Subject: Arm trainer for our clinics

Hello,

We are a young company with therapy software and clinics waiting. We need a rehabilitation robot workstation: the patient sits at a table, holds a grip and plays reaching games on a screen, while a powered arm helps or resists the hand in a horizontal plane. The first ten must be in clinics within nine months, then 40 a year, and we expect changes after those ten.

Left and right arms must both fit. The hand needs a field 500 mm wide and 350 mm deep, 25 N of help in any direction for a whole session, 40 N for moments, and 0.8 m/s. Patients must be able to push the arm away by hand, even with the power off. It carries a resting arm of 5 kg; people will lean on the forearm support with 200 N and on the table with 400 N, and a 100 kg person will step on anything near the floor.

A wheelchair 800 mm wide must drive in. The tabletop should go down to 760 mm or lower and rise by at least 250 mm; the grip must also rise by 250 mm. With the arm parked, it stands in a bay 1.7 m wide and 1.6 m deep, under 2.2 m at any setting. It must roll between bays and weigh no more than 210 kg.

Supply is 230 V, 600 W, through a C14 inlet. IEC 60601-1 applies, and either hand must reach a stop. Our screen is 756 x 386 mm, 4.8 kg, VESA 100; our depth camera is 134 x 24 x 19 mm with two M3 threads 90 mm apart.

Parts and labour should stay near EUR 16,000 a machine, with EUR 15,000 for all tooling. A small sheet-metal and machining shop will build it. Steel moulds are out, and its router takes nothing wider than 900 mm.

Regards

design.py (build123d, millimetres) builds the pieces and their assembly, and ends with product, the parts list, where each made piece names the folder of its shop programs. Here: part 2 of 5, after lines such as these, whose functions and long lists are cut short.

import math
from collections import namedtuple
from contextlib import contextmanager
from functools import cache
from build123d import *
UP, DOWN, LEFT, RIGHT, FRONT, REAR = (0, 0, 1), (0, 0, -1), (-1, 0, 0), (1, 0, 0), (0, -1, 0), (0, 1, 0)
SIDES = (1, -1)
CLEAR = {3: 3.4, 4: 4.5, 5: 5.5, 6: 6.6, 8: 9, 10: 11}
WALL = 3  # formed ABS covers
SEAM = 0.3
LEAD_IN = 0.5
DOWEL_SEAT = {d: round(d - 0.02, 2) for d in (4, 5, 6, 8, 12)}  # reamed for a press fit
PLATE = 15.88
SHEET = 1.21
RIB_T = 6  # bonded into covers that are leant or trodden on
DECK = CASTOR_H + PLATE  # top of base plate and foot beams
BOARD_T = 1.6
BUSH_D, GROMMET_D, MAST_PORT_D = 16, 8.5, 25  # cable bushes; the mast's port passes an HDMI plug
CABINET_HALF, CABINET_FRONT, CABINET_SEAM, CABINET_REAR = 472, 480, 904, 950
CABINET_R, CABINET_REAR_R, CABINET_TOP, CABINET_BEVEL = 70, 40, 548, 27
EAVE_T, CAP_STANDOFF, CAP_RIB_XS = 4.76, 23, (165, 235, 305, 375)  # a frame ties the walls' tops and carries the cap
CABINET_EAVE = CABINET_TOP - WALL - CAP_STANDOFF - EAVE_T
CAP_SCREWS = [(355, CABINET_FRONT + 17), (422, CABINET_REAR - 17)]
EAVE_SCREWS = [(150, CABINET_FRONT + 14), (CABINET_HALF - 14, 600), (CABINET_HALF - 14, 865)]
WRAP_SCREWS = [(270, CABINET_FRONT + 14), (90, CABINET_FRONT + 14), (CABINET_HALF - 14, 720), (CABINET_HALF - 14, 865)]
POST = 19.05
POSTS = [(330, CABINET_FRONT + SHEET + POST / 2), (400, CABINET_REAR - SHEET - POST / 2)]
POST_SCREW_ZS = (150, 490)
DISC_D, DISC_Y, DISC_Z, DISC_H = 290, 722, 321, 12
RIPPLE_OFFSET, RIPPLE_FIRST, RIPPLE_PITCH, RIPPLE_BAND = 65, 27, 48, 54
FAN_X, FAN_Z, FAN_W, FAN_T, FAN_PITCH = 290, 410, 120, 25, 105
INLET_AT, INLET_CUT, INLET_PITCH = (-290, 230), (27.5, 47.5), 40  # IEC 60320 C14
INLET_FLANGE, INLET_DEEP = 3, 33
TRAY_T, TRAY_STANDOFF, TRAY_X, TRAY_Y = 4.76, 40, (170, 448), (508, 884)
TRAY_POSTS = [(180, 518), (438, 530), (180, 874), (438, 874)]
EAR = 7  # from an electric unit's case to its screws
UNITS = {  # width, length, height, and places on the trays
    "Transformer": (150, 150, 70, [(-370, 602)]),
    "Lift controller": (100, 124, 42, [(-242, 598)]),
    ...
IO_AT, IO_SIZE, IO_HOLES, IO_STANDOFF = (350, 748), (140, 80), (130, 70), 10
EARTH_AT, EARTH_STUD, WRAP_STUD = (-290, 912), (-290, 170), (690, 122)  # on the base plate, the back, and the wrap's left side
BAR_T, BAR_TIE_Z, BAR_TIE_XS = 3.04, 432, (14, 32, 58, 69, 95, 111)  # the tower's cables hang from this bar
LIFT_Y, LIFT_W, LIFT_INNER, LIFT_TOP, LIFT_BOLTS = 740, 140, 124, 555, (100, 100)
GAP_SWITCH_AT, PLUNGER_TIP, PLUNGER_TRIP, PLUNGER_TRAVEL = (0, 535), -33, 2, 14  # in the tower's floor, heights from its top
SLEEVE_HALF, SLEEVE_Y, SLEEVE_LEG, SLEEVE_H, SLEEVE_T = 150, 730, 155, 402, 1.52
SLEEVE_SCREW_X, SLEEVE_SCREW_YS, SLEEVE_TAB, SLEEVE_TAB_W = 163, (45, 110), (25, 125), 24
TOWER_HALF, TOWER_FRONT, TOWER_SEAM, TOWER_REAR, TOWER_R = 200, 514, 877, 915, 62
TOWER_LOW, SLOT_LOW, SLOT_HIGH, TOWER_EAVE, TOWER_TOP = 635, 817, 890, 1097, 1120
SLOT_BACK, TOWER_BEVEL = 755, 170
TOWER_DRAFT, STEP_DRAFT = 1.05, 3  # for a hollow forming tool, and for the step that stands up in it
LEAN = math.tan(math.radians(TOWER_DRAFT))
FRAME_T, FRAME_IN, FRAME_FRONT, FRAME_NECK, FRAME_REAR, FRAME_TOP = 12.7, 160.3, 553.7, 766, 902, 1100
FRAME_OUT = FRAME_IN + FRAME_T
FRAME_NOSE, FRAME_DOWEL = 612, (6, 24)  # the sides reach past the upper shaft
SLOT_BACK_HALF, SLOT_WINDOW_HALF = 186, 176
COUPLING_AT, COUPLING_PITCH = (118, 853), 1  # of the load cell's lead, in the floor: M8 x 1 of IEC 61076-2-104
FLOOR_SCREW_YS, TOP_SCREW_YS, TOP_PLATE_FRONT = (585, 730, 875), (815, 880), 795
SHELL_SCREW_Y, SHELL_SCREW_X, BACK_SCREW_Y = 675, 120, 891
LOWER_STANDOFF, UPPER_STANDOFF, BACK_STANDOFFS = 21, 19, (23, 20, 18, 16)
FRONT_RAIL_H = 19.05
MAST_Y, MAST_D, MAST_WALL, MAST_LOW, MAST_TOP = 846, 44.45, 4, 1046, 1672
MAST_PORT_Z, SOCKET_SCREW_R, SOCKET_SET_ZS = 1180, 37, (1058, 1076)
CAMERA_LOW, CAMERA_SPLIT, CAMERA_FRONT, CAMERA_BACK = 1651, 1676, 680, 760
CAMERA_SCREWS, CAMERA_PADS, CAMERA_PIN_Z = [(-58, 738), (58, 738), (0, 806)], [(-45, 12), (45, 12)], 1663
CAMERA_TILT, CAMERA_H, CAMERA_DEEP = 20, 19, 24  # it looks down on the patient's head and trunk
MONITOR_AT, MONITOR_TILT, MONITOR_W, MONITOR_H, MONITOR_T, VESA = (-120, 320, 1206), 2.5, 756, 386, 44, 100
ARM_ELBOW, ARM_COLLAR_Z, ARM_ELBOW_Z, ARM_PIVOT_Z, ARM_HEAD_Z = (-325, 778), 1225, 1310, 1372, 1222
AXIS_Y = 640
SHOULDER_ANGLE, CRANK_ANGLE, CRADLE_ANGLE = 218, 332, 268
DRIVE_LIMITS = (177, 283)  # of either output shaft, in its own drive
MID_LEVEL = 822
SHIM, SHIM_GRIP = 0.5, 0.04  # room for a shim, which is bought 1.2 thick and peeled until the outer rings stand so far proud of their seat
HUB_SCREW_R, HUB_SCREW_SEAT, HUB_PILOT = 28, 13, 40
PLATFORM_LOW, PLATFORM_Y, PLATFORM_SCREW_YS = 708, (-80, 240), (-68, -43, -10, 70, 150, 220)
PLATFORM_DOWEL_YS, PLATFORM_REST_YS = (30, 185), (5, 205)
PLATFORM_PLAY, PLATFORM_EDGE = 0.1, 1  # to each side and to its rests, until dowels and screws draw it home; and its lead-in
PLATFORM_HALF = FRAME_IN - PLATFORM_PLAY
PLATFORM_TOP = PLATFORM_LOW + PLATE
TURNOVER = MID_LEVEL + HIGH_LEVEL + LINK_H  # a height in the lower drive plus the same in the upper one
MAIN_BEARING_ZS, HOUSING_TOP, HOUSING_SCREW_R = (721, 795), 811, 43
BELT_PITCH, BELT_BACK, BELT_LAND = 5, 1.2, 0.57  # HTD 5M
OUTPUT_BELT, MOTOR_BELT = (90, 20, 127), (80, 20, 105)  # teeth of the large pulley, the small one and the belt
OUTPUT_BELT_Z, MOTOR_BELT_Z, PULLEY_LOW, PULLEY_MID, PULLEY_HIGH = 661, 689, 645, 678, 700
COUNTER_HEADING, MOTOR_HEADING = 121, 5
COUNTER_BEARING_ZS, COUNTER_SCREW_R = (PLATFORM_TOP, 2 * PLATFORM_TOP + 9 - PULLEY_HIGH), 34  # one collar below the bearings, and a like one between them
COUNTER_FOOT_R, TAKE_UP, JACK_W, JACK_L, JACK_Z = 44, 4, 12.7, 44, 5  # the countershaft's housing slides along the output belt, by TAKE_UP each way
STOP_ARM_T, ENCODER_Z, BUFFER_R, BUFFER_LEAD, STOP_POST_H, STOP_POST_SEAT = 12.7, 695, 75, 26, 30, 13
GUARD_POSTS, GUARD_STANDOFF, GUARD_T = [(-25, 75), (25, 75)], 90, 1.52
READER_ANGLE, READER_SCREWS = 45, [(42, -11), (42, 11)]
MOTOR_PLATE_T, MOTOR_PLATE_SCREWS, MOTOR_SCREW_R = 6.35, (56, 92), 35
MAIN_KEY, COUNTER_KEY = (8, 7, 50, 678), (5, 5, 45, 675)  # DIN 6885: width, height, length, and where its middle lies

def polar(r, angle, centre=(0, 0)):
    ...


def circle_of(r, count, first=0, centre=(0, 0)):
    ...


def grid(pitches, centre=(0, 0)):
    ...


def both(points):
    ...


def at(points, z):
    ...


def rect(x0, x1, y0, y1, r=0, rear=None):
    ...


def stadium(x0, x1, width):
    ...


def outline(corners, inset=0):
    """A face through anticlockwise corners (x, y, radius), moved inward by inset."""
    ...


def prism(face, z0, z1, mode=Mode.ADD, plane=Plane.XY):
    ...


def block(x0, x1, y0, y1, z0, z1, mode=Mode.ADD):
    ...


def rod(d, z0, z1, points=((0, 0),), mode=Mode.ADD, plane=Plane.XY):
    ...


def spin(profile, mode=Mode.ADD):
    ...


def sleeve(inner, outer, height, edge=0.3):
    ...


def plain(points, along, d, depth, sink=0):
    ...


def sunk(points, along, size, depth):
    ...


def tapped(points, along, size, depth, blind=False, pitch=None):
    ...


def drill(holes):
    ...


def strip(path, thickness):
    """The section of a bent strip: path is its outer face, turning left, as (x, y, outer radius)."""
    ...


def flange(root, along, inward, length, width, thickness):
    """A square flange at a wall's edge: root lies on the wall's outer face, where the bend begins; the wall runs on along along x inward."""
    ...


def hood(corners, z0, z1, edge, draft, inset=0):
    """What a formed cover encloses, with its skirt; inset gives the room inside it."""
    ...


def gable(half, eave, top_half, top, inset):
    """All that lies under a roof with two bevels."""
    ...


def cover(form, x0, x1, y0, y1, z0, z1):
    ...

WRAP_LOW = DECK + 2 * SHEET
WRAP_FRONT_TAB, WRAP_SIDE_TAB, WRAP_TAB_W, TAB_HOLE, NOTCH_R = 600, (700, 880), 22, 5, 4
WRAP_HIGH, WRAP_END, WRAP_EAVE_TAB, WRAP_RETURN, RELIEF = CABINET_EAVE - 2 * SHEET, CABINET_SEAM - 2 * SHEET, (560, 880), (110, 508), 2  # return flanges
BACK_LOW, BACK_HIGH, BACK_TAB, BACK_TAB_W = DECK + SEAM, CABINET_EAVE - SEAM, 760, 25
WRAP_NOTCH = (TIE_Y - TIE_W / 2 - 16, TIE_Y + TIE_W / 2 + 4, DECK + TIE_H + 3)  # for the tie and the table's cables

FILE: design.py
def make_cabinet_wrap():
    half, (near, far), (first, last), (low, high) = CABINET_HALF, WRAP_SIDE_TAB, WRAP_EAVE_TAB, WRAP_RETURN
    with BuildPart() as wrap:
        prism(strip([(-half, WRAP_END), (-half, CABINET_FRONT, CABINET_R), (half, CABINET_FRONT, CABINET_R), (half, WRAP_END)], SHEET), WRAP_LOW, CABINET_EAVE)
        block(-half, half, first - RELIEF, last + RELIEF, WRAP_HIGH, CABINET_EAVE, Mode.SUBTRACT)
        block(-WRAP_FRONT_TAB / 2 - RELIEF, WRAP_FRONT_TAB / 2 + RELIEF, CABINET_FRONT, first, WRAP_HIGH, CABINET_EAVE, Mode.SUBTRACT)
        prism(outline(rect(WRAP_NOTCH[0], WRAP_NOTCH[1], DECK - 10, WRAP_NOTCH[2], NOTCH_R)), -half, half, Mode.SUBTRACT, Plane.YZ)
        flange((-WRAP_FRONT_TAB / 2, CABINET_FRONT, WRAP_LOW), RIGHT, REAR, WRAP_FRONT_TAB, WRAP_TAB_W, SHEET)
        flange((half, near, WRAP_LOW), REAR, LEFT, far - near, WRAP_TAB_W, SHEET)
        flange((-half, far, WRAP_LOW), FRONT, RIGHT, far - near, WRAP_TAB_W, SHEET)
        flange((WRAP_FRONT_TAB / 2, CABINET_FRONT, WRAP_HIGH), LEFT, REAR, WRAP_FRONT_TAB, WRAP_TAB_W, SHEET)
        flange((half, last, WRAP_HIGH), FRONT, LEFT, last - first, WRAP_TAB_W, SHEET)
        flange((-half, first, WRAP_HIGH), REAR, RIGHT, last - first, WRAP_TAB_W, SHEET)
        flange((half, WRAP_END, low), UP, LEFT, high - low, WRAP_TAB_W, SHEET)
        flange((-half, WRAP_END, high), DOWN, RIGHT, high - low, WRAP_TAB_W, SHEET)
        drill(plain(at(both(WRAP_SCREWS), DECK), UP, TAB_HOLE, SHEET) + plain(at(both(EAVE_SCREWS), CABINET_EAVE), DOWN, TAB_HOLE, SHEET))
        drill(plain(both([(POSTS[0][0], CABINET_FRONT, POST_SCREW_ZS[1])]), REAR, CLEAR[4], SHEET))
        drill(plain([(-half, *WRAP_STUD)], RIGHT, CLEAR[5], SHEET))
    return wrap.part


def make_edge_guard():
    with BuildPart() as guard:
        prism(outline(rect(-1.8, 1.8, -6, 1.5, 0, 1.5)), WRAP_LOW, WRAP_NOTCH[2] - NOTCH_R)
        block(-SHEET / 2 + 0.1, SHEET / 2 - 0.1, -6, 0, WRAP_LOW, WRAP_NOTCH[2], Mode.SUBTRACT)
    return guard.part


FAN_SCREWS = both(grid((FAN_PITCH, FAN_PITCH), (FAN_X, FAN_Z)))
INLET_SCREWS = [(INLET_AT[0] + side * INLET_PITCH / 2, INLET_AT[1]) for side in SIDES]
REAR_SCREWS = both([(POSTS[1][0], z) for z in POST_SCREW_ZS])


def back_openings():
    """Fan grilles, mains inlet and screws, in x and z."""
    with BuildSketch() as openings:
        for x, z in both([(FAN_X, FAN_Z)]):
            for rise in range(-45, 46, 10):
                with Locations((x, z + rise)):
                    SlotOverall(2 * round(math.sqrt(56**2 - rise**2)), 6)
        with Locations(INLET_AT):
            RectangleRounded(*INLET_CUT, 2)
        for d, spots in ((6, FAN_SCREWS), (CLEAR[4], REAR_SCREWS), (CLEAR[3], INLET_SCREWS), (CLEAR[5], [EARTH_STUD])):
            with Locations(*spots):
                Circle(d / 2)
    return openings.sketch


def make_cabinet_back():
    half, openings = CABINET_HALF, back_openings()
    with BuildPart() as back:
        prism(strip([(half, CABINET_SEAM + SEAM), (half, CABINET_REAR, CABINET_REAR_R), (-half, CABINET_REAR, CABINET_REAR_R), (-half, CABINET_SEAM + SEAM)], SHEET), BACK_LOW, BACK_HIGH)
        for z in (BACK_LOW, BACK_HIGH - 2 * SHEET):
            block(-BACK_TAB / 2 - RELIEF, BACK_TAB / 2 + RELIEF, CABINET_SEAM, CABINET_REAR, z, z + 2 * SHEET, Mode.SUBTRACT)
        flange((BACK_TAB / 2, CABINET_REAR, BACK_LOW + 2 * SHEET), LEFT, FRONT, BACK_TAB, BACK_TAB_W, SHEET)
        flange((-BACK_TAB / 2, CABINET_REAR, BACK_HIGH - 2 * SHEET), RIGHT, FRONT, BACK_TAB, BACK_TAB_W, SHEET)
        prism(openings, -CABINET_REAR, SHEET - CABINET_REAR, Mode.SUBTRACT, Plane.XZ)
    return back.part


POST_H = CABINET_EAVE - DECK
POST_HOLES = [
    *tapped([(0, 0, 0)], UP, 6, 14, True),
    *tapped([(0, 0, POST_H)], DOWN, 4, 10, True),
    *tapped([(0, -POST / 2, z - DECK) for z in POST_SCREW_ZS], REAR, 4, POST),
]


def make_cabinet_post():
    with BuildPart() as post:
        block(-POST / 2, POST / 2, -POST / 2, POST / 2, 0, POST_H)
        drill(POST_HOLES)
    return post.part


EAVE_HOLES = [*tapped(at(both(EAVE_SCREWS + CAP_SCREWS), EAVE_T), DOWN, 4, EAVE_T), *plain(at(both(POSTS), EAVE_T), DOWN, CLEAR[4], EAVE_T)]


def make_eave_frame():
    with BuildPart() as ring:
        prism(outline(rect(8 - CABINET_HALF, CABINET_HALF - 8, CABINET_FRONT + 3, CABINET_REAR - 3, CABINET_R - 4, CABINET_REAR_R - 4)), 0, EAVE_T)
        prism(outline(rect(42 - CABINET_HALF, CABINET_HALF - 42, CABINET_FRONT + 35, CABINET_REAR - 30, 30)), 0, EAVE_T, Mode.SUBTRACT)
        drill(EAVE_HOLES)
    return ring.part


def make_cap_rib():  # spans the eave frame from front to back
    with BuildPart() as rib:
        block(-RIB_T / 2, RIB_T / 2, CAP_SCREWS[0][1], CAP_SCREWS[1][1], 0, CAP_STANDOFF)
    return rib.part


def make_cable_bar():
    end, neck, low, top = POSTS[1][0] + POST / 2, FAN_X - FAN_W / 2 - 30, BAR_TIE_Z - 12, POST_SCREW_ZS[1] + 15
    with BuildPart() as bar:
        prism(outline([(-neck, low, 6), (neck, low, 6), (neck, top - 28, 6), (end, top - 28, 4), (end, top, 4), (-end, top, 4), (-end, top - 28, 4), (-neck, top - 28, 6)]), 0, BAR_T, plane=Plane.XZ)
        for x, z in both([(x, BAR_TIE_Z) for x in BAR_TIE_XS]):
            prism(outline(rect(x - 2, x + 2, z - 5, z + 5, 2)), 0, BAR_T, Mode.SUBTRACT, Plane.XZ)
        rod(CLEAR[4], 0, BAR_T, REAR_SCREWS[1::2], Mode.SUBTRACT, Plane.XZ)
    return bar.part


CABINET_ROOF = (CABINET_HALF, CABINET_EAVE + 2, CABINET_HALF - CABINET_BEVEL, CABINET_TOP)


@cache
def cap_form(inset):
    with BuildPart() as form:
        add(hood(rect(-CABINET_HALF, CABINET_HALF, CABINET_FRONT - 1.5, CABINET_REAR + 1.5, CABINET_R, CABINET_REAR_R), CABINET_EAVE, CABINET_TOP, 7, 3, inset))
        add(gable(*CABINET_ROOF, inset), mode=Mode.INTERSECT)
    return form.part


CAP_WINDOW = rect(-SLEEVE_HALF - 4, SLEEVE_HALF + 4, SLEEVE_Y - SLEEVE_LEG - 4, SLEEVE_Y + SLEEVE_LEG + 4, 6)
CAP_HOLES = plain(at(both(CAP_SCREWS), CABINET_TOP), DOWN, CLEAR[4], WALL + 0.5)


def make_cabinet_cap():
    with BuildPart() as cap:
        cover(cap_form, -500, 500, 450, 1000, CABINET_EAVE + SEAM, CABINET_TOP)
        prism(outline(CAP_WINDOW), CABINET_EAVE, CABINET_TOP, Mode.SUBTRACT)
        drill(CAP_HOLES)
    return cap.part


TRIM_T = 1


def make_cabinet_trim():
    with BuildPart() as trim:
        prism(outline([(535, 1.5, 2), (915, 1.5, 2), (932, 38, 2), (502, 38, 2)]), 0, TRIM_T)
    return trim.part


def make_ripple_disc():
    def ripples(drop):
        with BuildPart() as waves:
            with BuildSketch(Plane.XZ):
                with BuildLine():
                    for k in range(4):
                        r = RIPPLE_FIRST + k * RIPPLE_PITCH
                        ThreePointArc((r, 4.5 - drop), (r + RIPPLE_PITCH / 2, DISC_H - drop), (r + RIPPLE_PITCH, 4.5 - drop))
                    Polyline((r + RIPPLE_PITCH, 4.5 - drop), (r + RIPPLE_PITCH, -drop), (0, -drop), (0, 4.5 - drop), (RIPPLE_FIRST, 4.5 - drop))
                make_face()
            revolve(axis=Axis.Z)
        return Pos(RIPPLE_OFFSET, 0, 0) * Rot(0, 0, 180) * waves.part

    def band(grow):
        half = RIPPLE_BAND / 2 + 1 + grow
        return outline([(-DISC_D, -half), (RIPPLE_OFFSET + half, -half, half), (RIPPLE_OFFSET + half, half, half), (-DISC_D, half)])

    with BuildPart() as hollow:
        add(ripples(2))
        rod(DISC_D - 5, -1, DISC_H, mode=Mode.INTERSECT)
        prism(band(2), -2, DISC_H, Mode.SUBTRACT)
    with BuildPart() as disc:
        add(ripples(0))
        rod(DISC_D, 0, DISC_H + 1, mode=Mode.INTERSECT)
        prism(band(0), 2.5, DISC_H + 1, Mode.SUBTRACT)
        add(hollow.part, mode=Mode.SUBTRACT)
    return disc.part


def unit_screws(name):
    _, length, _, spots = UNITS[name]
    return [(x, y + side * (length / 2 + EAR)) for x, y in spots for side in SIDES]


def tray_holes(side):
    screws = [p for name in UNITS for p in unit_screws(name) if p[0] * side > 0]
    return [*tapped(at(screws, TRAY_T), DOWN, 4, TRAY_T), *tapped(at(grid(IO_HOLES, IO_AT) if side > 0 else [], TRAY_T), DOWN, 3, TRAY_T)]


def tray(side):
    with BuildPart() as sheet:
        prism(outline(rect(*sorted(side * x for x in TRAY_X), *TRAY_Y, 12)), 0, TRAY_T)
        rod(CLEAR[4], 0, TRAY_T, [(side * x, y) for x, y in TRAY_POSTS], Mode.SUBTRACT)
        for name, (width, length, _, spots) in UNITS.items():
            for x, y in spots:
                if x * side > 0 and min(width, length) > 80 and name != "Transformer":
                    prism(Pos(x, y) * outline(rect(15 - width / 2, width / 2 - 15, 15 - length / 2, length / 2 - 15, 10)), 0, TRAY_T, Mode.SUBTRACT)  # air to the unit's underside
        drill(tray_holes(side))
    return sheet.part


def make_control_tray():
    return tray(1)


def make_power_tray():
    return tray(-1)


def terminal_row(name):
    width, length = UNITS[name][:2]
    return [(x, length / 2 - 7) for x in range(10 - width // 2, width // 2 - 3, 10)]


def make_unit(name):
    """A bought electric unit: case, cooling ribs, a row of terminals, and two ears."""
    width, length, height, _ = UNITS[name]
    with BuildPart() as unit:
        prism(outline(rect(-12, 12, -length / 2 - 2 * EAR, length / 2 + 2 * EAR, 4)), 0, 2)
        if name == "Transformer":
            revolve(Plane.XZ * outline(rect(14, length / 2, 0, height, 14)), Axis.Z)
        else:
            prism(outline(rect(-width / 2, width / 2, -length / 2, length / 2, 3)), 0, height)
            block(-width / 2, width / 2, length / 2 - 14, length / 2, height - 10, height, Mode.SUBTRACT)
            rod(7, height - 13, height, terminal_row(name), Mode.SUBTRACT)
            with Locations((0, -7, height)), GridLocations(10, 0, width // 10 - 1, 1):
                Box(4, length - 28, 6, mode=Mode.SUBTRACT)
        rod(CLEAR[4], 0, 2, [(0, side * (length / 2 + EAR)) for side in SIDES], Mode.SUBTRACT)
    return unit.part


def make_interface_board():
    with BuildPart() as board:
        block(-IO_SIZE[0] / 2, IO_SIZE[0] / 2, -IO_SIZE[1] / 2, IO_SIZE[1] / 2, 0, BOARD_T)
        rod(3.2, 0, BOARD_T, grid(IO_HOLES), Mode.SUBTRACT)
    return board.part


def make_fan():
    with BuildPart() as fan:
        prism(outline(rect(-FAN_W / 2, FAN_W / 2, -FAN_W / 2, FAN_W / 2, 6)), 0, FAN_T)
        rod(FAN_W - 5, 0, FAN_T, mode=Mode.SUBTRACT)
        rod(44, 0, FAN_T - 2)
        for angle in (45, 135):
            with Locations(Location((0, 0, 1.5), (0, 0, angle))):
                Box(FAN_W, 5, 3)
        with Locations((0, 0, 13)), PolarLocations(38, 7):
            Box(36, 26, 1.5, rotation=(32, 0, 0))
        rod(4.3, 0, FAN_T, grid((FAN_PITCH, FAN_PITCH)), Mode.SUBTRACT)
    return fan.part


def make_mains_inlet():
    w, h = INLET_CUT
    with BuildPart() as inlet:
        prism(outline(rect(-w / 2, w / 2, -h / 2, h / 2, 3), 0.3), 0, INLET_DEEP)
        prism(outline(rect(-15.5, 15.5, -h / 2 - 2, h / 2 + 2, 3)), -INLET_FLANGE, 0)
        prism(outline(stadium(-INLET_PITCH / 2, INLET_PITCH / 2, 10)), -INLET_FLANGE, 0)
        prism(outline([(-12, -21), (12, -21), (12, -11), (7, -6), (-7, -6), (-12, -11)]), -INLET_FLANGE, 14, Mode.SUBTRACT)
        block(-9, 9, 8, 20, -INLET_FLANGE - 3, 0)  # rocker
        drill(sunk([(side * INLET_PITCH / 2, 0, -INLET_FLANGE) for side in SIDES], UP, 3, INLET_FLANGE))
    return inlet.part


def make_earth_tag():
    with BuildPart() as tag:
        rod(10, 0, 0.8)
        block(0, 18, -2.5, 2.5, 0, 0.8)
        block(9, 18, -2.5, 2.5, 0, 4)
        rod(5.3, 0, 0.8, mode=Mode.SUBTRACT)
    return tag.part


def make_lift_sleeve():
    half, low, (near, far) = SLEEVE_HALF, -2 * SLEEVE_T, SLEEVE_TAB
    with BuildPart() as half_sleeve:
        prism(strip([(-half, -SEAM), (-half, -SLEEVE_LEG, 2 * SLEEVE_T), (half, -SLEEVE_LEG, 2 * SLEEVE_T), (half, -SEAM)], SLEEVE_T), -SLEEVE_H, low)
        flange((half - SLEEVE_T, -far, low), REAR, RIGHT, far - near, SLEEVE_TAB_W, SLEEVE_T)
        flange((SLEEVE_T - half, -near, low), FRONT, LEFT, far - near, SLEEVE_TAB_W, SLEEVE_T)
        drill(plain(both([(SLEEVE_SCREW_X, -y, 0) for y in SLEEVE_SCREW_YS]), DOWN, TAB_HOLE, SLEEVE_T))
    return half_sleeve.part


# ---------------------------------------------------------------- tower

def shell_screw_z(standoff, less=0.07):
    """The height at which the leaning wall meets a standoff of that length."""
    return round(TOWER_LOW + (TOWER_HALF - WALL - less - FRAME_OUT - standoff) / LEAN, 1)


LOWER_SCREW_Z, UPPER_SCREW_Z = shell_screw_z(LOWER_STANDOFF), shell_screw_z(UPPER_STANDOFF)
BACK_SCREW_ZS = [shell_screw_z(length, 0.4) for length in BACK_STANDOFFS]
PLATFORM_ZS = (PLATFORM_LOW + PLATE / 2, TURNOVER - PLATFORM_LOW - PLATE / 2)
PLATFORM_YS = [AXIS_Y + y for y in PLATFORM_SCREW_YS]
FLOOR_SCREWS = both([(FRAME_IN + FRAME_T / 2, y) for y in FLOOR_SCREW_YS])
SLEEVE_SCREWS = both([(SLEEVE_SCREW_X, SLEEVE_Y + side * y) for y in SLEEVE_SCREW_YS for side in SIDES])
FLOOR_HOLES = [
    *sunk(at(FLOOR_SCREWS, 0), UP, 6, FRAME_T),
    *tapped(at(SLEEVE_SCREWS, 0), UP, 4, FRAME_T),
    *plain(at(grid(LIFT_BOLTS, (0, LIFT_Y)), 0), UP, CLEAR[8], FRAME_T),
    *plain(at([GAP_SWITCH_AT], 0), UP, 14.5, FRAME_T),
    *tapped(at([COUPLING_AT], 0), UP, 8, FRAME_T, pitch=COUPLING_PITCH),
]


def make_tower_floor():
    with BuildPart() as floor:
        prism(outline(rect(-TOWER_HALF, TOWER_HALF, TOWER_FRONT, TOWER_REAR, TOWER_R, 14)), 0, FRAME_T)
        for d, (x, y) in ((70, (0, 0)), (48, COUNTER_AT)):
            rod(d, 0, FRAME_T, [(x, AXIS_Y + y)], Mode.SUBTRACT)  # a belt is changed by dipping it under the shafts' ends
        prism(outline(rect(-100, 100, 830, 876, 15)), 0, FRAME_T, Mode.SUBTRACT)  # cable way
        drill(FLOOR_HOLES)
    return floor.part


def make_gap_switch():
    with BuildPart() as switch:
        prism(outline(rect(-20, 20, -8, 8, 2)), 0, 49)
        rod(14, -18, 0)
        rod(8.1, -18, PLUNGER_TRAVEL, mode=Mode.SUBTRACT)
    return switch.part


def make_gap_plunger():
    return turned([(0, PLUNGER_TIP), (4, PLUNGER_TIP, 1.5), (4, 0), (0, 0)])


def make_lead_coupling():
    with BuildPart() as coupling:
        hexagon(12, 0, 4)
        rod(8, -FRAME_T - 8, 14)
    return coupling.part


LOWER_BOLTS = [(y, PLATFORM_ZS[0]) for y in PLATFORM_YS[1:2] + PLATFORM_YS[3:]]
BRACKET_BOLTS, UPPER_BOLTS = ([(y, PLATFORM_ZS[1]) for y in ys] for ys in (PLATFORM_YS[:2], PLATFORM_YS[2:]))
TOP_BOLTS = [(y, FRAME_TOP - FRAME_T / 2) for y in TOP_SCREW_YS]
SIDE_DOWELS = [[(AXIS_Y + y, z) for y in PLATFORM_DOWEL_YS] for z in PLATFORM_ZS]  # reamed through side and platform, bolted up with the two output shafts in line
SIDE_RESTS = [[(AXIS_Y + y, z - PLATE / 2 - PLATFORM_PLAY - FRAME_DOWEL[0] / 2) for y in PLATFORM_REST_YS] for z in PLATFORM_ZS]  # pins that a drive is set down on
SLOT_BACK_SCREWS = both([(FRAME_IN + FRAME_T / 2, (SLOT_LOW + SLOT_HIGH) / 2)])
HEAD_UNDER, HEAD_OVER = UPPER_SCREW_Z - 10, PLATFORM_ZS[1] + 12
SIDE_HOLES = [
    *plain([(0, y, z) for y, z in LOWER_BOLTS + UPPER_BOLTS + TOP_BOLTS], RIGHT, CLEAR[6], FRAME_T),
    *plain([(0, y, z) for y, z in sum(SIDE_DOWELS, [])], RIGHT, FRAME_DOWEL[0], FRAME_T),
    *plain([(0, y, z) for y, z in sum(SIDE_RESTS, [])], RIGHT, DOWEL_SEAT[FRAME_DOWEL[0]], FRAME_T),
    *tapped([(0, SHELL_SCREW_Y, z) for z in (LOWER_SCREW_Z, UPPER_SCREW_Z)] + [(0, BACK_SCREW_Y, z) for z in BACK_SCREW_ZS], RIGHT, 4, FRAME_T),
    *tapped([(FRAME_T / 2, y, TOWER_LOW) for y in FLOOR_SCREW_YS], UP, 6, 15, True),
    *tapped([(FRAME_T / 2, FRAME_FRONT, LOWER_SCREW_Z)], REAR, 6, 15, True),
    *tapped([(FRAME_T / 2, FRAME_NECK, SLOT_BACK_SCREWS[0][1])], REAR, 4, 11, True),
]


def make_tower_side():
    with BuildPart() as side:
        prism(outline([(FRAME_FRONT, TOWER_LOW), (FRAME_REAR, TOWER_LOW), (FRAME_REAR, FRAME_TOP, 6), (FRAME_NECK + 24, FRAME_TOP, 6), (FRAME_NECK, HEAD_OVER + 12, 10), (FRAME_NOSE, HEAD_OVER, 6),
                       (FRAME_NOSE, HEAD_OVER - 28, 10), (SHELL_SCREW_Y - 12, HEAD_UNDER, 8), (FRAME_NECK, HEAD_UNDER, 3), (FRAME_NECK, SLOT_LOW - 8, 5), (FRAME_FRONT, SLOT_LOW - 8, 3)]), 0, FRAME_T, plane=Plane.YZ)
        for window in (rect(580, 715, 660, 696, 12), rect(745, 870, 660, 696, 12), rect(580, 750, 736, 780, 12), rect(806, 870, 740, 968, 20), rect(806, 870, 1012, 1074, 20), rect(682, 752, 916, 970, 16)):
            prism(outline(window), 0, FRAME_T, Mode.SUBTRACT, Plane.YZ)
        drill(SIDE_HOLES)
    return side.part


BRACKET_HOLES = [*plain([(0, y, z) for y, z in BRACKET_BOLTS], RIGHT, CLEAR[6], FRAME_T), *tapped([(FRAME_T / 2, FRAME_FRONT, UPPER_SCREW_Z)], REAR, 6, 15, True)]


def make_head_bracket():  # carries the upper shell's front rail
    with BuildPart() as bracket:
        prism(outline([(FRAME_FRONT, HEAD_UNDER), (FRAME_FRONT + 26, HEAD_UNDER, 6), (FRAME_NOSE - 2, HEAD_OVER - 24, 8), (FRAME_NOSE - 2, HEAD_OVER, 4), (FRAME_FRONT, HEAD_OVER, 8)]), 0, FRAME_T, plane=Plane.YZ)
        drill(BRACKET_HOLES)
    return bracket.part


FRONT_RAIL_HOLES = [*plain(both([(FRAME_IN + FRAME_T / 2, -FRAME_T / 2, 0)]), REAR, CLEAR[6], FRAME_T), *tapped(both([(SHELL_SCREW_X, -FRAME_T / 2, 0)]), REAR, 4, FRAME_T)]


def make_front_rail():
    with BuildPart() as rail:
        block(-FRAME_OUT, FRAME_OUT, -FRAME_T / 2, FRAME_T / 2, -FRONT_RAIL_H / 2, FRONT_RAIL_H / 2)
        drill(FRONT_RAIL_HOLES)
    return rail.part


SOCKET_SCREWS = circle_of(SOCKET_SCREW_R, 4, 45)
TOP_PLATE_HOLES = [
    *tapped([(x, MAST_Y + y, FRAME_T) for x, y in SOCKET_SCREWS], DOWN, 5, FRAME_T),
    *[hole for side in SIDES for hole in tapped([(side * PLATFORM_HALF, y, FRAME_T / 2) for y in TOP_SCREW_YS], (-side, 0, 0), 6, 15, True)],
]


def make_mast_plate():
    with BuildPart() as plate:
        block(-PLATFORM_HALF, PLATFORM_HALF, TOP_PLATE_FRONT, FRAME_REAR, 0, FRAME_T)
        rod(58.4, 0, FRAME_T, [(0, MAST_Y)], Mode.SUBTRACT)
        drill(TOP_PLATE_HOLES)
    return plate.part


SOCKET = [(15, MAST_LOW - 6, 0.5), (29, MAST_LOW - 6, 1), (29, FRAME_TOP), (45, FRAME_TOP, 0.5), (45, FRAME_TOP + 8, 0.5), (22.3, FRAME_TOP + 8, 1), (22.3, MAST_LOW), (15, MAST_LOW, 0.5)]
SOCKET_HOLES = [*plain(at(SOCKET_SCREWS, FRAME_TOP + 8), DOWN, CLEAR[5], 8), *tapped([(0, 29, z) for z in SOCKET_SET_ZS], FRONT, 6, 8)]


def make_mast_socket():
    with BuildPart() as socket:
        spin(SOCKET)
        drill(SOCKET_HOLES)
    return socket.part


MAST_HOLES = [
    *plain([(0, -MAST_D / 2, MAST_PORT_Z)], REAR, MAST_PORT_D, MAST_WALL + 6),  # the monitor's leads come out here
    *plain([(0, MAST_D / 2, SOCKET_SET_ZS[0])], FRONT, 6.1, MAST_WALL + 1),  # the lower set screw stands in it against twist
    *[hole for side in SIDES for hole in tapped([(side * MAST_D / 2, 0, CAMERA_PIN_Z)], (-side, 0, 0), 4, MAST_WALL + 1)],
]


def make_mast():
    with BuildPart() as mast:
        rod(MAST_D, MAST_LOW, MAST_TOP)
        rod(MAST_D - 2 * MAST_WALL, MAST_LOW, MAST_TOP, mode=Mode.SUBTRACT)
        drill(MAST_HOLES)
    return mast.part


def tower_half(z):
    return TOWER_HALF - LEAN * (z - TOWER_LOW)


def tower_plan(z):
    gone = TOWER_HALF - tower_half(z)
    return rect(gone - TOWER_HALF, TOWER_HALF - gone, TOWER_FRONT + gone, TOWER_SEAM + 40, TOWER_R - gone, 20)


def shell_holes(z):
    half = tower_half(z)
    sides = [hole for side in SIDES for hole in plain([(side * half, SHELL_SCREW_Y, z)], (-side, 0, 0), CLEAR[4], WALL + 0.5)]
    return sides + plain(both([(SHELL_SCREW_X, TOWER_FRONT + TOWER_HALF - half, z)]), REAR, CLEAR[4], WALL + 0.5)


SHAFT_WINDOW = 76
# With these two the lower shell slides off forward, past the shaft and the hubs, once the tower is raised over the table
SHAFT_NOTCH = rect(-SHAFT_WINDOW / 2, SHAFT_WINDOW / 2, AXIS_Y - SHAFT_WINDOW / 2, SLOT_BACK + 20, SHAFT_WINDOW / 2, 4)
SLOT_WINDOW = rect(-SLOT_WINDOW_HALF, SLOT_WINDOW_HALF, SLOT_LOW + 0.5, SLOT_HIGH + 15, 4)


@cache
def lower_shell_form(inset):
    lean, top = math.tan(math.radians(STEP_DRAFT)), SLOT_HIGH + 12
    step = Plane((0, SLOT_BACK, SLOT_LOW), x_dir=RIGHT, z_dir=(0, 1, -lean)).offset(inset)
    with BuildPart() as back:
        add(hood(tower_plan(TOWER_LOW), TOWER_LOW, top, 0, TOWER_DRAFT, inset))
        split(bisect_by=step)
        fillet(back.faces().sort_by(Axis.Y)[0].edges().group_by(Axis.X)[0] + back.faces().sort_by(Axis.Y)[0].edges().group_by(Axis.X)[-1], 13 - inset)
        fillet(back.faces().sort_by(Axis.Z)[-1].edges(), 12 - inset)
    with BuildPart() as form:
        add(hood(tower_plan(TOWER_LOW), TOWER_LOW, SLOT_LOW, 5, TOWER_DRAFT, inset))
        add(back.part)
        if inset:  # the sheet goes round the foot of the step
            y, z, half = SLOT_BACK + inset, SLOT_LOW - inset, tower_half(SLOT_LOW) - 10
            prism(outline([(y - 2 * inset, z - 1), (y + 1, z - 1), (y + 1, z + 2 * inset), (y + lean * inset, z + 2 * inset), (y - lean * inset, z, inset), (y - 2 * inset, z)]), -half, half, plane=Plane.YZ)
    return form.part


def make_lower_shell():
    with BuildPart() as shell:
        cover(lower_shell_form, -250, 250, 500, TOWER_SEAM, TOWER_LOW + SEAM, SLOT_HIGH)
        prism(outline(SLOT_WINDOW), -SLOT_BACK - 15, 1 - SLOT_BACK, Mode.SUBTRACT, Plane.XZ)
        prism(outline(SHAFT_NOTCH), SLOT_LOW - 5, SLOT_LOW + 1, Mode.SUBTRACT)
        drill(shell_holes(LOWER_SCREW_Z))
    return shell.part

def make_slot_back():  # stays on the frame, behind the lower shell's window
    with BuildPart() as panel:
        prism(outline(rect(-SLOT_BACK_HALF, SLOT_BACK_HALF, SLOT_LOW - 2.5, SLOT_HIGH, 3)), 0, GUARD_T, plane=Plane.XZ)
        rod(CLEAR[4], 0, GUARD_T, SLOT_BACK_SCREWS, Mode.SUBTRACT, Plane.XZ)
    return panel.part


def make_slot_filler():  # stays on the lower drive, flush in the lower shell's notch
    half = SHAFT_WINDOW / 2 - 0.5
    with BuildPart() as filler:
        prism(outline(rect(-half, half, 20, FRAME_NECK - GUARD_T - 1 - AXIS_Y, 1)), 0, WALL)
        rod(SHAFT_WINDOW, 0, WALL, mode=Mode.SUBTRACT)
        rod(CLEAR[4], 0, WALL, GUARD_POSTS, Mode.SUBTRACT)
    return filler.part


HEAD_LOW = SLOT_HIGH + SEAM
TOWER_ROOF = (tower_half(TOWER_EAVE), TOWER_EAVE, TOWER_BEVEL, TOWER_TOP)
MAST_WINDOW = MAST_D + 1.5
MAST_NOTCH = rect(-MAST_WINDOW / 2, MAST_WINDOW / 2, MAST_Y - MAST_WINDOW / 2, TOWER_SEAM + 15, MAST_WINDOW / 2, 4)  # lets the shell slide off forward


@cache
def upper_shell_form(inset):
    with BuildPart() as form:
        add(hood(tower_plan(HEAD_LOW), HEAD_LOW, TOWER_TOP, 6, TOWER_DRAFT, inset))
        add(gable(*TOWER_ROOF, inset), mode=Mode.INTERSECT)
    return form.part


def make_upper_shell():
    with BuildPart() as shell:
        cover(upper_shell_form, -250, 250, 500, TOWER_SEAM, HEAD_LOW, TOWER_TOP)
        prism(outline(MAST_NOTCH), TOWER_TOP - 5, TOWER_TOP, Mode.SUBTRACT)
        drill(shell_holes(UPPER_SCREW_Z))
    return shell.part


def make_head_floor():
    left, right = tower_plan(HEAD_LOW)[:2]
    half, back = SHAFT_WINDOW / 2, SLOT_BACK + 3
    with BuildPart() as floor:
        prism(outline([left, right, (right[0], back), (half, back), (half, AXIS_Y - half, half), (-half, AXIS_Y - half, half), (-half, back), (left[0], back)]), -WALL, 0)
    return floor.part


def make_slot_guard():  # hangs from the upper drive, just over the head floor's slot
    half = SHAFT_WINDOW / 2 + 14
    with BuildPart() as guard:
        prism(outline(rect(-half, half, 0, SLOT_BACK + 7 - AXIS_Y, 4)), 0, GUARD_T)
        rod(SHAFT_WINDOW, 0, GUARD_T, mode=Mode.SUBTRACT)
        rod(CLEAR[4], 0, GUARD_T, GUARD_POSTS, Mode.SUBTRACT)
    return guard.part


def make_mast_collar():  # covers the upper shell's notch
    with BuildPart() as collar:
        prism(outline(rect(-36, 36, -36, TOWER_SEAM - MAST_Y, 36, 4)), 0, 2 * WALL)
        rod(MAST_D + 0.8, 0, 2 * WALL, mode=Mode.SUBTRACT)
    return collar.part


BACK_DEEP = TOWER_REAR - TOWER_SEAM - SEAM
BACK_HOLES = [hole for side in SIDES for hole in plain([(side * tower_half(z), z, BACK_SCREW_Y - TOWER_SEAM - SEAM) for z in BACK_SCREW_ZS], (-side, 0, 0), CLEAR[4], WALL + 1)]


@cache
def tower_back_form(inset):
    low, eave = TOWER_LOW - 30, tower_half(TOWER_EAVE)
    return hood([(-tower_half(low), low, 16), (tower_half(low), low, 16), (eave, TOWER_EAVE, 14), (TOWER_BEVEL, TOWER_TOP, 14), (-TOWER_BEVEL, TOWER_TOP, 14), (-eave, TOWER_EAVE, 14)], 0, BACK_DEEP, 12, TOWER_DRAFT, inset)


def make_tower_back():
    with BuildPart() as back:
        cover(tower_back_form, -250, 250, TOWER_LOW + SEAM, TOWER_TOP + 5, 0, BACK_DEEP)
        drill(BACK_HOLES)
    return back.part


def make_tower_trim():
    with BuildPart() as trim:
        prism(outline([(575, 1, 2), (TOWER_SEAM, 1, 2), (TOWER_SEAM, 29.5, 2), (545, 29.5, 2)]), 0, TRIM_T)
    return trim.part


# ---------------------------------------------------------------- camera, monitor and its arm

CAMERA_WALL, CAMERA_NECK = 2.5, 29
CAMERA_AT = Pos(0, CAMERA_FRONT + CAMERA_WALL + 0.2 + CAMERA_H * math.sin(math.radians(CAMERA_TILT)), CAMERA_LOW + 4.5) * Rot(CAMERA_TILT, 0, 0)  # the camera's lower front edge
CAMERA_SEAT, CAMERA_PAD_T = Plane(CAMERA_AT), 4


@cache
def camera_form(inset):
    with BuildPart() as form:
        loft([Plane.XZ.offset(-y) * outline(rect(-half, half, CAMERA_LOW, top, 14), inset) for y, half, top in ((CAMERA_FRONT + inset, 91, 1680), (CAMERA_BACK - inset, 86, 1706))], ruled=True)
        neck = extrude(Pos(0, 0, CAMERA_LOW + inset) * outline(rect(-CAMERA_NECK, CAMERA_NECK, CAMERA_BACK - 14, MAST_Y + CAMERA_NECK, 0, CAMERA_NECK), inset), amount=45 - 2 * inset, mode=Mode.PRIVATE)
        add(neck.fillet(6 - inset, [e for e in neck.edges().group_by(Axis.Z)[-1] if e.center().Y > CAMERA_BACK]))
    return form.part


def make_camera_tray():
    with BuildPart() as shell:
        add(camera_form(0))
        add(camera_form(CAMERA_WALL), mode=Mode.SUBTRACT)
        rod(2 * CAMERA_NECK - 2, CAMERA_LOW + 1, MAST_TOP + 2, [(0, MAST_Y)])
        rod(10, CAMERA_LOW + 1, CAMERA_SPLIT, CAMERA_SCREWS)
        rod(10, -10, 0, CAMERA_PADS, plane=CAMERA_SEAT)
        block(-100, 100, 670, 900, CAMERA_LOW, CAMERA_SPLIT, Mode.INTERSECT)
        rod(MAST_D + 0.4, CAMERA_LOW, MAST_TOP, [(0, MAST_Y)], Mode.SUBTRACT)
        rod(MAST_D - 2 * MAST_WALL, MAST_TOP, CAMERA_SPLIT, [(0, MAST_Y)], Mode.SUBTRACT)
        prism(outline(rect(-64, 64, 1657, 1673, 8)), -CAMERA_FRONT - 4, -CAMERA_FRONT, Mode.SUBTRACT, Plane.XZ)
        rod(6.2, -14, -CAMERA_PAD_T, CAMERA_PADS, Mode.SUBTRACT, CAMERA_SEAT)
        rod(CLEAR[3], -CAMERA_PAD_T, 0, CAMERA_PADS, Mode.SUBTRACT, CAMERA_SEAT)
        drill([*plain(at(CAMERA_SCREWS, CAMERA_LOW), UP, 6.2, CAMERA_SPLIT - CAMERA_LOW - 3), *plain(at(CAMERA_SCREWS, CAMERA_LOW), UP, CLEAR[3], 26),
               *plain([(CAMERA_NECK, MAST_Y, CAMERA_PIN_Z)], LEFT, CLEAR[4], 2 * CAMERA_NECK)])
    return shell.part


def make_camera_hood():
    with BuildPart() as room:
        add(camera_form(CAMERA_WALL))
        rod(8, CAMERA_SPLIT - 1, 1710, CAMERA_SCREWS, Mode.SUBTRACT)
    with BuildPart() as shell:
        add(camera_form(0))
        add(room.part, mode=Mode.SUBTRACT)
        block(-100, 100, 670, 900, CAMERA_SPLIT, 1710, Mode.INTERSECT)
        drill(plain(at(CAMERA_SCREWS, CAMERA_SPLIT), UP, 2.3, 12))
    return shell.part


def make_depth_camera():
    with BuildPart() as camera:
        prism(outline(rect(-67, 67, 0, CAMERA_H, 8)), -CAMERA_DEEP, 0, plane=Plane.XZ)
        rod(9, -0.8, 0, [(x, CAMERA_H / 2) for x in (-47, -12, 12, 47)], Mode.SUBTRACT, Plane.XZ)
        rod(3, 0, 7, CAMERA_PADS, Mode.SUBTRACT)
    return camera.part


SCREEN = rect(9 - MONITOR_W / 2, MONITOR_W / 2 - 9, 19 - MONITOR_H / 2, MONITOR_H / 2 - 9)
VESA_HOLES = grid((VESA, VESA))  # VESA MIS-D 100


def make_monitor():
    with BuildPart() as monitor:
        prism(outline(rect(-MONITOR_W / 2, MONITOR_W / 2, -MONITOR_H / 2, MONITOR_H / 2, 3)), -12, 0, plane=Plane.XZ)
        add(Plane.XZ.offset(-12) * Rot(0, 180, 0) * Solid.extrude_taper(outline(rect(-290, 290, -170, 120, 50)), (0, 0, MONITOR_T - 12), 45))
        prism(outline(SCREEN), -2, 0, Mode.SUBTRACT, Plane.XZ)
        rod(4, -MONITOR_T, 10 - MONITOR_T, VESA_HOLES, Mode.SUBTRACT, Plane.XZ)
    return monitor.part


def make_monitor_screen():
    with BuildPart() as screen:
        prism(outline(SCREEN), -2, -0.6, plane=Plane.XZ)
    return screen.part


MONITOR_SPOT = Pos(*MONITOR_AT) * Rot(MONITOR_TILT, 0, 0)
ARM_HEAD = (MONITOR_AT[0], MONITOR_AT[1] + MONITOR_T + 40)
ARM_BARREL, ARM_REACH, LUG = 46, math.dist(ARM_ELBOW, ARM_HEAD), 11
LUG_SCREWS = [(LUG, MAST_Y + 37, ARM_COLLAR_Z + z) for z in (13, 39)]


def upright_plane(start, end):
    way = (Vector(*end) - Vector(*start)).normalized()
    return Plane((*start, 0), x_dir=way, z_dir=(way.Y, -way.X, 0))


def make_monitor_arm_base():
    reach = math.dist((0, MAST_Y), ARM_ELBOW)
    with BuildPart() as arm:
        prism(outline([(0, ARM_COLLAR_Z), (reach, ARM_ELBOW_Z - 48), (reach, ARM_ELBOW_Z - 16), (0, ARM_COLLAR_Z + 52)]), -17, 17, plane=upright_plane((0, MAST_Y), ARM_ELBOW))
        fillet(arm.edges().sort_by(SortBy.LENGTH)[-4:], 9)
        rod(60, ARM_COLLAR_Z - 6, ARM_COLLAR_Z + 58, [(0, MAST_Y)])
        block(-LUG, LUG, MAST_Y, MAST_Y + 46, ARM_COLLAR_Z, ARM_COLLAR_Z + 52)  # clamp lugs
        block(-1, 1, MAST_Y, MAST_Y + 46, ARM_COLLAR_Z - 6, ARM_COLLAR_Z + 58, Mode.SUBTRACT)
        drill(plain(LUG_SCREWS, LEFT, CLEAR[6], LUG) + tapped(LUG_SCREWS, LEFT, 6, 2 * LUG))
        rod(ARM_BARREL, ARM_ELBOW_Z - 50, ARM_ELBOW_Z - 2, [ARM_ELBOW])
        rod(MAST_D, ARM_COLLAR_Z - 6, ARM_COLLAR_Z + 58, [(0, MAST_Y)], Mode.SUBTRACT)
    return arm.part


def make_monitor_arm_cable_cover():
    reach = math.dist((0, MAST_Y), ARM_ELBOW)
    under = [(u, ARM_COLLAR_Z + (ARM_ELBOW_Z - 48 - ARM_COLLAR_Z) * u / reach) for u in (reach - 28, 36)]
    with BuildPart() as cover_strip:
        prism(outline([*under, *[(u, z - 10) for u, z in under[::-1]]]), -14, 14, plane=upright_plane((0, MAST_Y), ARM_ELBOW))
    return cover_strip.part


def make_monitor_arm_ring():
    with BuildPart() as ring:
        rod(ARM_BARREL, ARM_ELBOW_Z - 2, ARM_ELBOW_Z + 2, [ARM_ELBOW])
    return ring.part


def make_monitor_arm_knuckle():
    plane = upright_plane(ARM_ELBOW, ARM_HEAD)
    with BuildPart() as knuckle:
        rod(ARM_BARREL, ARM_ELBOW_Z + 2, ARM_PIVOT_Z + 12, [ARM_ELBOW])
        prism(outline([(-24, ARM_PIVOT_Z - 8), (4, ARM_PIVOT_Z + 13), (-24, ARM_PIVOT_Z + 13)]), -30, 30, Mode.SUBTRACT, plane)
        prism(outline(rect(10, 54, ARM_ELBOW_Z + 10, ARM_PIVOT_Z + 12, 8)), -12, 12, plane=plane)
    return knuckle.part


def make_monitor_arm_link():
    plane, end = upright_plane(ARM_ELBOW, ARM_HEAD), ARM_REACH - 22
    with BuildPart() as link:
        prism(outline([(28, ARM_PIVOT_Z + 24, 12), (28, ARM_PIVOT_Z - 8, 10), (88, ARM_PIVOT_Z - 51, 20), (end, ARM_HEAD_Z - 24), (end, ARM_HEAD_Z + 26)]), -20, 20, plane=plane)
        fillet([e for face in link.faces().filter_by(Axis((0, 0, 0), plane.z_dir)) for e in face.edges() if e.length > 8 and abs(plane.to_local_coords(e.center()).X - end) > 1], 4)
        rod(19, -22, 22, [(42, ARM_PIVOT_Z + 4)], plane=plane)
        for start in (-22, 20.5):
            rod(8, start, start + 1.5, [(42, ARM_PIVOT_Z + 4)], Mode.SUBTRACT, plane)  # the pivot's screw, sunk in its cap
        prism(outline(rect(10, 54, ARM_ELBOW_Z + 10, ARM_PIVOT_Z + 12, 8)), -12, 12, Mode.SUBTRACT, plane)
    return link.part


def make_monitor_arm_stay():
    plane, end = upright_plane(ARM_ELBOW, ARM_HEAD), ARM_REACH - 22
    with BuildPart() as stay:
        prism(outline([(30, ARM_PIVOT_Z - 23, 8), (44, ARM_PIVOT_Z - 53, 8), (end, ARM_HEAD_Z - 52), (end, ARM_HEAD_Z - 25), (87, ARM_PIVOT_Z - 52), (47, ARM_PIVOT_Z - 23, 6)]), -18, 18, plane=plane)
        rod(13, -20, 20, [(43, ARM_PIVOT_Z - 32)], plane=plane)  # its pivot's heads
        prism(outline(rect(10, 54, ARM_ELBOW_Z + 10, ARM_PIVOT_Z + 12, 8)), -12, 12, Mode.SUBTRACT, plane)
    return stay.part


def make_monitor_arm_head():
    back = Plane(MONITOR_SPOT * Plane.XZ.offset(-MONITOR_T).location)
    with BuildPart() as head:
        rod(44, ARM_HEAD_Z - 54, ARM_HEAD_Z + 28, [ARM_HEAD])
        prism(outline(rect(-15, 15, -25, 25)), -40, 0, plane=back)
        prism(outline(rect(-58, 58, -58, 58, 8)), -4, 0, plane=back)
        rod(CLEAR[4], -4, 0, VESA_HOLES, Mode.SUBTRACT, back)
    return head.part


# ---------------------------------------------------------------- drive: all of it

def pitch_r(teeth):
    return teeth * BELT_PITCH / (2 * math.pi)


def belt_run(belt):
    """Distance of the two pulleys, and the angle by which the belt's runs close in."""
    large, small, span = pitch_r(belt[0]), pitch_r(belt[1]), 150
    for _ in range(30):
        lean = math.asin((large - small) / span)
        span = (belt[2] * BELT_PITCH - large * (math.pi + 2 * lean) - small * (math.pi - 2 * lean)) / (2 * math.cos(lean))
    return span, lean


def belt_point(belt, s, h):
    """The point s along the belt, clockwise from where it leaves the large pulley, and h outside its pitch line."""
    (span, lean), large, small = belt_run(belt), pitch_r(belt[0]), pitch_r(belt[1])
    run, wrap = span * math.cos(lean), small * (math.pi - 2 * lean)
    if s < run:
        return (large + h) * math.sin(lean) + s * math.cos(lean), (large + h) * math.cos(lean) - s * math.sin(lean)
    if s < run + wrap:
        return polar(small + h, 90 - math.degrees(lean + (s - run) / small), (span, 0))
    if s < 2 * run + wrap:
        x, y = belt_point(belt, min(2 * run + wrap - s, run - 1e-9), h)
        return x, -y
    return polar(large + h, math.degrees(lean - (s - 2 * run - wrap) / large) - 90)


def tooth_angle(belt, small):
    """Where a tooth of the belt sits on the small or the large pulley."""
    span, lean = belt_run(belt)
    if small:
        return 90 - math.degrees(lean + (BELT_PITCH / 2 - span * math.cos(lean)) / pitch_r(belt[1]))
    return 90 - math.degrees(lean - BELT_PITCH / 2 / pitch_r(belt[0]))


COUNTER_AT = polar(belt_run(OUTPUT_BELT)[0], COUNTER_HEADING)
MOTOR_AT = polar(belt_run(MOTOR_BELT)[0], MOTOR_HEADING, COUNTER_AT)


def toothed_belt(belt, width):
    (span, lean), large, small = belt_run(belt), pitch_r(belt[0]) + BELT_BACK, pitch_r(belt[1]) + BELT_BACK
    a, b = polar(large, 90 - math.degrees(lean)), polar(small, 90 - math.degrees(lean), (span, 0))
    teeth = [belt_point(belt, (k + 0.5) * BELT_PITCH + u, -BELT_LAND - deep) for k in range(belt[2]) for u, deep in ((-1.35, 0), (-0.8, 1.9), (0.8, 1.9), (1.35, 0))]
    with BuildPart() as loop:
        with BuildSketch():
            with BuildLine():
                Line(a, b)
                ThreePointArc(b, (span + small, 0), (b[0], -b[1]))
                Line((b[0], -b[1]), (a[0], -a[1]))
                ThreePointArc((a[0], -a[1]), (-large, 0), a)
            make_face()
            Polygon(*teeth[::-1], align=None, mode=Mode.SUBTRACT)
        extrude(amount=width / 2, both=True)
    return loop.part


def make_output_belt():
    return toothed_belt(OUTPUT_BELT, 25)


def make_motor_belt():
    return toothed_belt(MOTOR_BELT, 15)


def keyed_bore(d, key, z0, z1, play=0.02):
    rod(d + play, z0, z1, mode=Mode.SUBTRACT)
    block(0, d / 2 + key * 0.45, -(key + play) / 2, (key + play) / 2, z0, z1, Mode.SUBTRACT)


def pulley(teeth, phase, z0, z1, bore, key, rim=0):
    tip = pitch_r(teeth) - BELT_LAND - 0.05
    with BuildPart() as wheel:
        with BuildSketch(Plane.XY.offset(z0 + rim)):
            Circle(tip)
            with Locations(*circle_of(tip - 0.65, teeth, phase)):
                Circle(1.6, mode=Mode.SUBTRACT)
        extrude(amount=z1 - z0 - 2 * rim)
        for z in (z0, z1 - rim) if rim else ():
            rod(2 * tip + 5, z, z + rim)
        if teeth > 40:
            rod(tip * 0.34, z0, z1, circle_of(tip * 0.66, 6, 30), Mode.SUBTRACT)
        keyed_bore(bore, key, z0, z1)
    return wheel.part


def make_output_pulley():
    with BuildPart() as wheel:
        add(pulley(OUTPUT_BELT[0], COUNTER_HEADING + tooth_angle(OUTPUT_BELT, False) - SHOULDER_ANGLE, PULLEY_LOW, PULLEY_MID - 2, 30, MAIN_KEY[0]))
        rod(46, PULLEY_MID - 2, ENCODER_Z - STOP_ARM_T)
        keyed_bore(30, MAIN_KEY[0], PULLEY_LOW, ENCODER_Z)
    return wheel.part


def make_pinion_pulley():
    return pulley(OUTPUT_BELT[1], COUNTER_HEADING + tooth_angle(OUTPUT_BELT, True), PULLEY_LOW, PULLEY_MID, 15, COUNTER_KEY[0], 2)


def make_counter_pulley():
    return pulley(MOTOR_BELT[0], MOTOR_HEADING + tooth_angle(MOTOR_BELT, False), PULLEY_MID, PULLEY_HIGH, 15, COUNTER_KEY[0])


def make_motor_pulley():
    return pulley(MOTOR_BELT[1], MOTOR_HEADING + tooth_angle(MOTOR_BELT, True), PULLEY_MID, PULLEY_HIGH, 14, 5, 2)


HOUSING_SCREWS, COUNTER_SCREWS = circle_of(HOUSING_SCREW_R, 4), circle_of(COUNTER_SCREW_R, 3, 60)
COUNTER_SPOT = Pos(*COUNTER_AT) * Rot(0, 0, COUNTER_HEADING)  # its x points the way that tightens the output belt
JACK_X = COUNTER_FOOT_R + 2 * TAKE_UP + JACK_W / 2
JACK_SCREWS = [(JACK_X, side * 14) for side in SIDES]
COUNTER_WAY = stadium(-TAKE_UP, TAKE_UP, 26)
COUNTER_SLOTS = [Pos(x, y) * outline(stadium(-TAKE_UP, TAKE_UP, CLEAR[6])) for x, y in COUNTER_SCREWS]


def at_counter(points):
    return [polar(y, COUNTER_HEADING + 90, polar(x, COUNTER_HEADING, COUNTER_AT)) for x, y in points]


BUFFERS = [polar(BUFFER_R, DRIVE_LIMITS[0] - BUFFER_LEAD), polar(BUFFER_R, DRIVE_LIMITS[1] + BUFFER_LEAD)]
READER_SPOTS = [polar(y, READER_ANGLE + 90, polar(x, READER_ANGLE)) for x, y in READER_SCREWS]
PLATFORM_PLAN = rect(-PLATFORM_HALF, PLATFORM_HALF, *PLATFORM_Y, 3)
MOTOR_WINDOW = [(MOTOR_AT[0] + x, MOTOR_AT[1] + y, r) for x, y, r in ((-38, -34, 7), (38, -34, 7), (38, 34, 7), (17, 34, 4), (17, 46, 7), (-17, 46, 7), (-17, 34, 4), (-38, 34, 7))]
PLATFORM_WINDOWS = [MOTOR_WINDOW, rect(80, 135, -55, 90, 15), rect(-135, -88, -55, 75, 15), rect(95, 135, 110, 215, 15)]
PLATFORM_SEAT, PLATFORM_BORE = (55, MAIN_BEARING_ZS[0]), 47
PLATFORM_HOLES = [
    *tapped(at(HOUSING_SCREWS + at_counter(COUNTER_SCREWS) + grid(MOTOR_PLATE_SCREWS, MOTOR_AT), PLATFORM_TOP), DOWN, 6, PLATE),
    *tapped(at(at_counter(JACK_SCREWS), PLATFORM_TOP), DOWN, 5, PLATE),
    *tapped(at(BUFFERS, PLATFORM_TOP), DOWN, 8, PLATE),
    *tapped(at(READER_SPOTS + GUARD_POSTS, PLATFORM_TOP), DOWN, 4, PLATE),
]
PLATFORM_EDGE_HOLES = [hole for side in SIDES for hole in tapped([(side * PLATFORM_HALF, y, PLATFORM_ZS[0]) for y in PLATFORM_SCREW_YS], (-side, 0, 0), 6, 15, True)]
PLATFORM_EDGE_HOLES += [hole for side in SIDES for hole in plain([(side * PLATFORM_HALF, y, PLATFORM_ZS[0]) for y in PLATFORM_DOWEL_YS], (-side, 0, 0), DOWEL_SEAT[FRAME_DOWEL[0]], 15)]


def make_drive_platform():
    with BuildPart() as platform:
        prism(outline(PLATFORM_PLAN), PLATFORM_LOW, PLATFORM_TOP)
        chamfer(platform.edges().group_by(Axis.Z)[0] + platform.edges().group_by(Axis.Z)[-1], PLATFORM_EDGE)
        for window in PLATFORM_WINDOWS:
            prism(outline(window), PLATFORM_LOW, PLATFORM_TOP, Mode.SUBTRACT)
        rod(*PLATFORM_SEAT, PLATFORM_TOP, mode=Mode.SUBTRACT)  # the lower bearing stands in it, and centres the housing
        rod(PLATFORM_BORE, PLATFORM_LOW, PLATFORM_TOP, mode=Mode.SUBTRACT)
        prism(COUNTER_SPOT * outline(COUNTER_WAY), PLATFORM_LOW, PLATFORM_TOP, Mode.SUBTRACT)
        drill(plain([(0, 0, PLATFORM_TOP)], DOWN, PLATFORM_SEAT[0], 1, PLATFORM_SEAT[0] + 2 * LEAD_IN) + PLATFORM_HOLES + PLATFORM_EDGE_HOLES)
    return platform.part


FOOT_T = 10  # of the two housings
MAIN_LIP, COUNTER_LIP = MAIN_BEARING_ZS[1] + 13, COUNTER_BEARING_ZS[1] + 9
OUTPUT_HOUSING = [(27.5, PLATFORM_TOP, 0.5), (50, PLATFORM_TOP, 0.5), (50, PLATFORM_TOP + FOOT_T, 0.5), (34, PLATFORM_TOP + FOOT_T), (34, HOUSING_TOP, 1), (23.5, HOUSING_TOP, 0.5), (23.5, MAIN_LIP + SHIM), (27.5, MAIN_LIP + SHIM)]
OUTPUT_HOUSING_HOLES = plain(at(HOUSING_SCREWS, PLATFORM_TOP), UP, CLEAR[6], FOOT_T)
COUNTER_HOUSING = [(16, PLATFORM_TOP, 0.5), (COUNTER_FOOT_R, PLATFORM_TOP, 0.5), (COUNTER_FOOT_R, PLATFORM_TOP + FOOT_T, 0.5), (20.5, PLATFORM_TOP + FOOT_T), (20.5, COUNTER_LIP + 3, 1), (13, COUNTER_LIP + 3, 0.5), (13, COUNTER_LIP), (16, COUNTER_LIP)]
COUNTER_HOUSING_HOLES = tapped([(COUNTER_FOOT_R, 0, PLATFORM_TOP + JACK_Z)], LEFT, 5, 15, True)  # for the screw that draws the output belt tight
JACK_HOLES = [*plain([(0, y, JACK_W / 2) for _, y in JACK_SCREWS], DOWN, CLEAR[5], JACK_W), *plain([(JACK_W / 2, 0, JACK_Z - JACK_W / 2)], LEFT, CLEAR[5], JACK_W)]
FLANGE_LOW = MID_LEVEL - 8
OUTPUT_SHAFT = [(8, PULLEY_LOW - 10, 0.5), (12.5, PULLEY_LOW - 10, 1), (12.5, PULLEY_LOW + 0.5), (11.3, PULLEY_LOW + 0.5), (11.3, PULLEY_LOW + 4), (14.995, PULLEY_LOW + 4, 1), (14.995, MAIN_LIP), (18.5, MAIN_LIP), (18.5, FLANGE_LOW),
                (35, FLANGE_LOW, 0.5), (35, MID_LEVEL, 0.5), (HUB_PILOT / 2 - 0.02, MID_LEVEL), (HUB_PILOT / 2 - 0.02, MID_LEVEL + 3, 0.5), (8, MID_LEVEL + 3, 0.5)]
SHAFT_THREAD = (25, 1.5)
HUB_SCREWS, HUB_DOWEL = [polar(HUB_SCREW_R, angle) for angle in range(30, 360, 30) if angle != 180], (-HUB_SCREW_R, 0)  # none at 0, where the lead passes
OUTPUT_SHAFT_HOLES = [*tapped(at(HUB_SCREWS, MID_LEVEL), DOWN, 5, 8), *plain(at([HUB_DOWEL], MID_LEVEL), DOWN, DOWEL_SEAT[5], 8)]
COUNTERSHAFT = [(0, PULLEY_LOW + 0.5), (7.495, PULLEY_LOW + 0.5, 0.8), (7.495, COUNTER_LIP), (10, COUNTER_LIP), (10, COUNTER_LIP + 4, 0.5), (0, COUNTER_LIP + 4)]
COUNTERSHAFT_HOLES = tapped([(0, 0, PULLEY_LOW + 0.5)], UP, 5, 13, True)
# The outer and the inner spacer of an angular-contact pair are ground to length together, so that the pair keeps its own preload
MAIN_SPACER = sleeve(48, 54.8, MAIN_BEARING_ZS[1] - MAIN_BEARING_ZS[0] - 13)
MAIN_SLEEVE = sleeve(30.1, 37, MAIN_BEARING_ZS[1] - MAIN_BEARING_ZS[0] - 13)
MAIN_COLLAR = sleeve(30.1, 37, MAIN_BEARING_ZS[0] - ENCODER_Z - 10)
COUNTER_SPACER = sleeve(26, 31.8, COUNTER_BEARING_ZS[1] - COUNTER_BEARING_ZS[0] - 9)
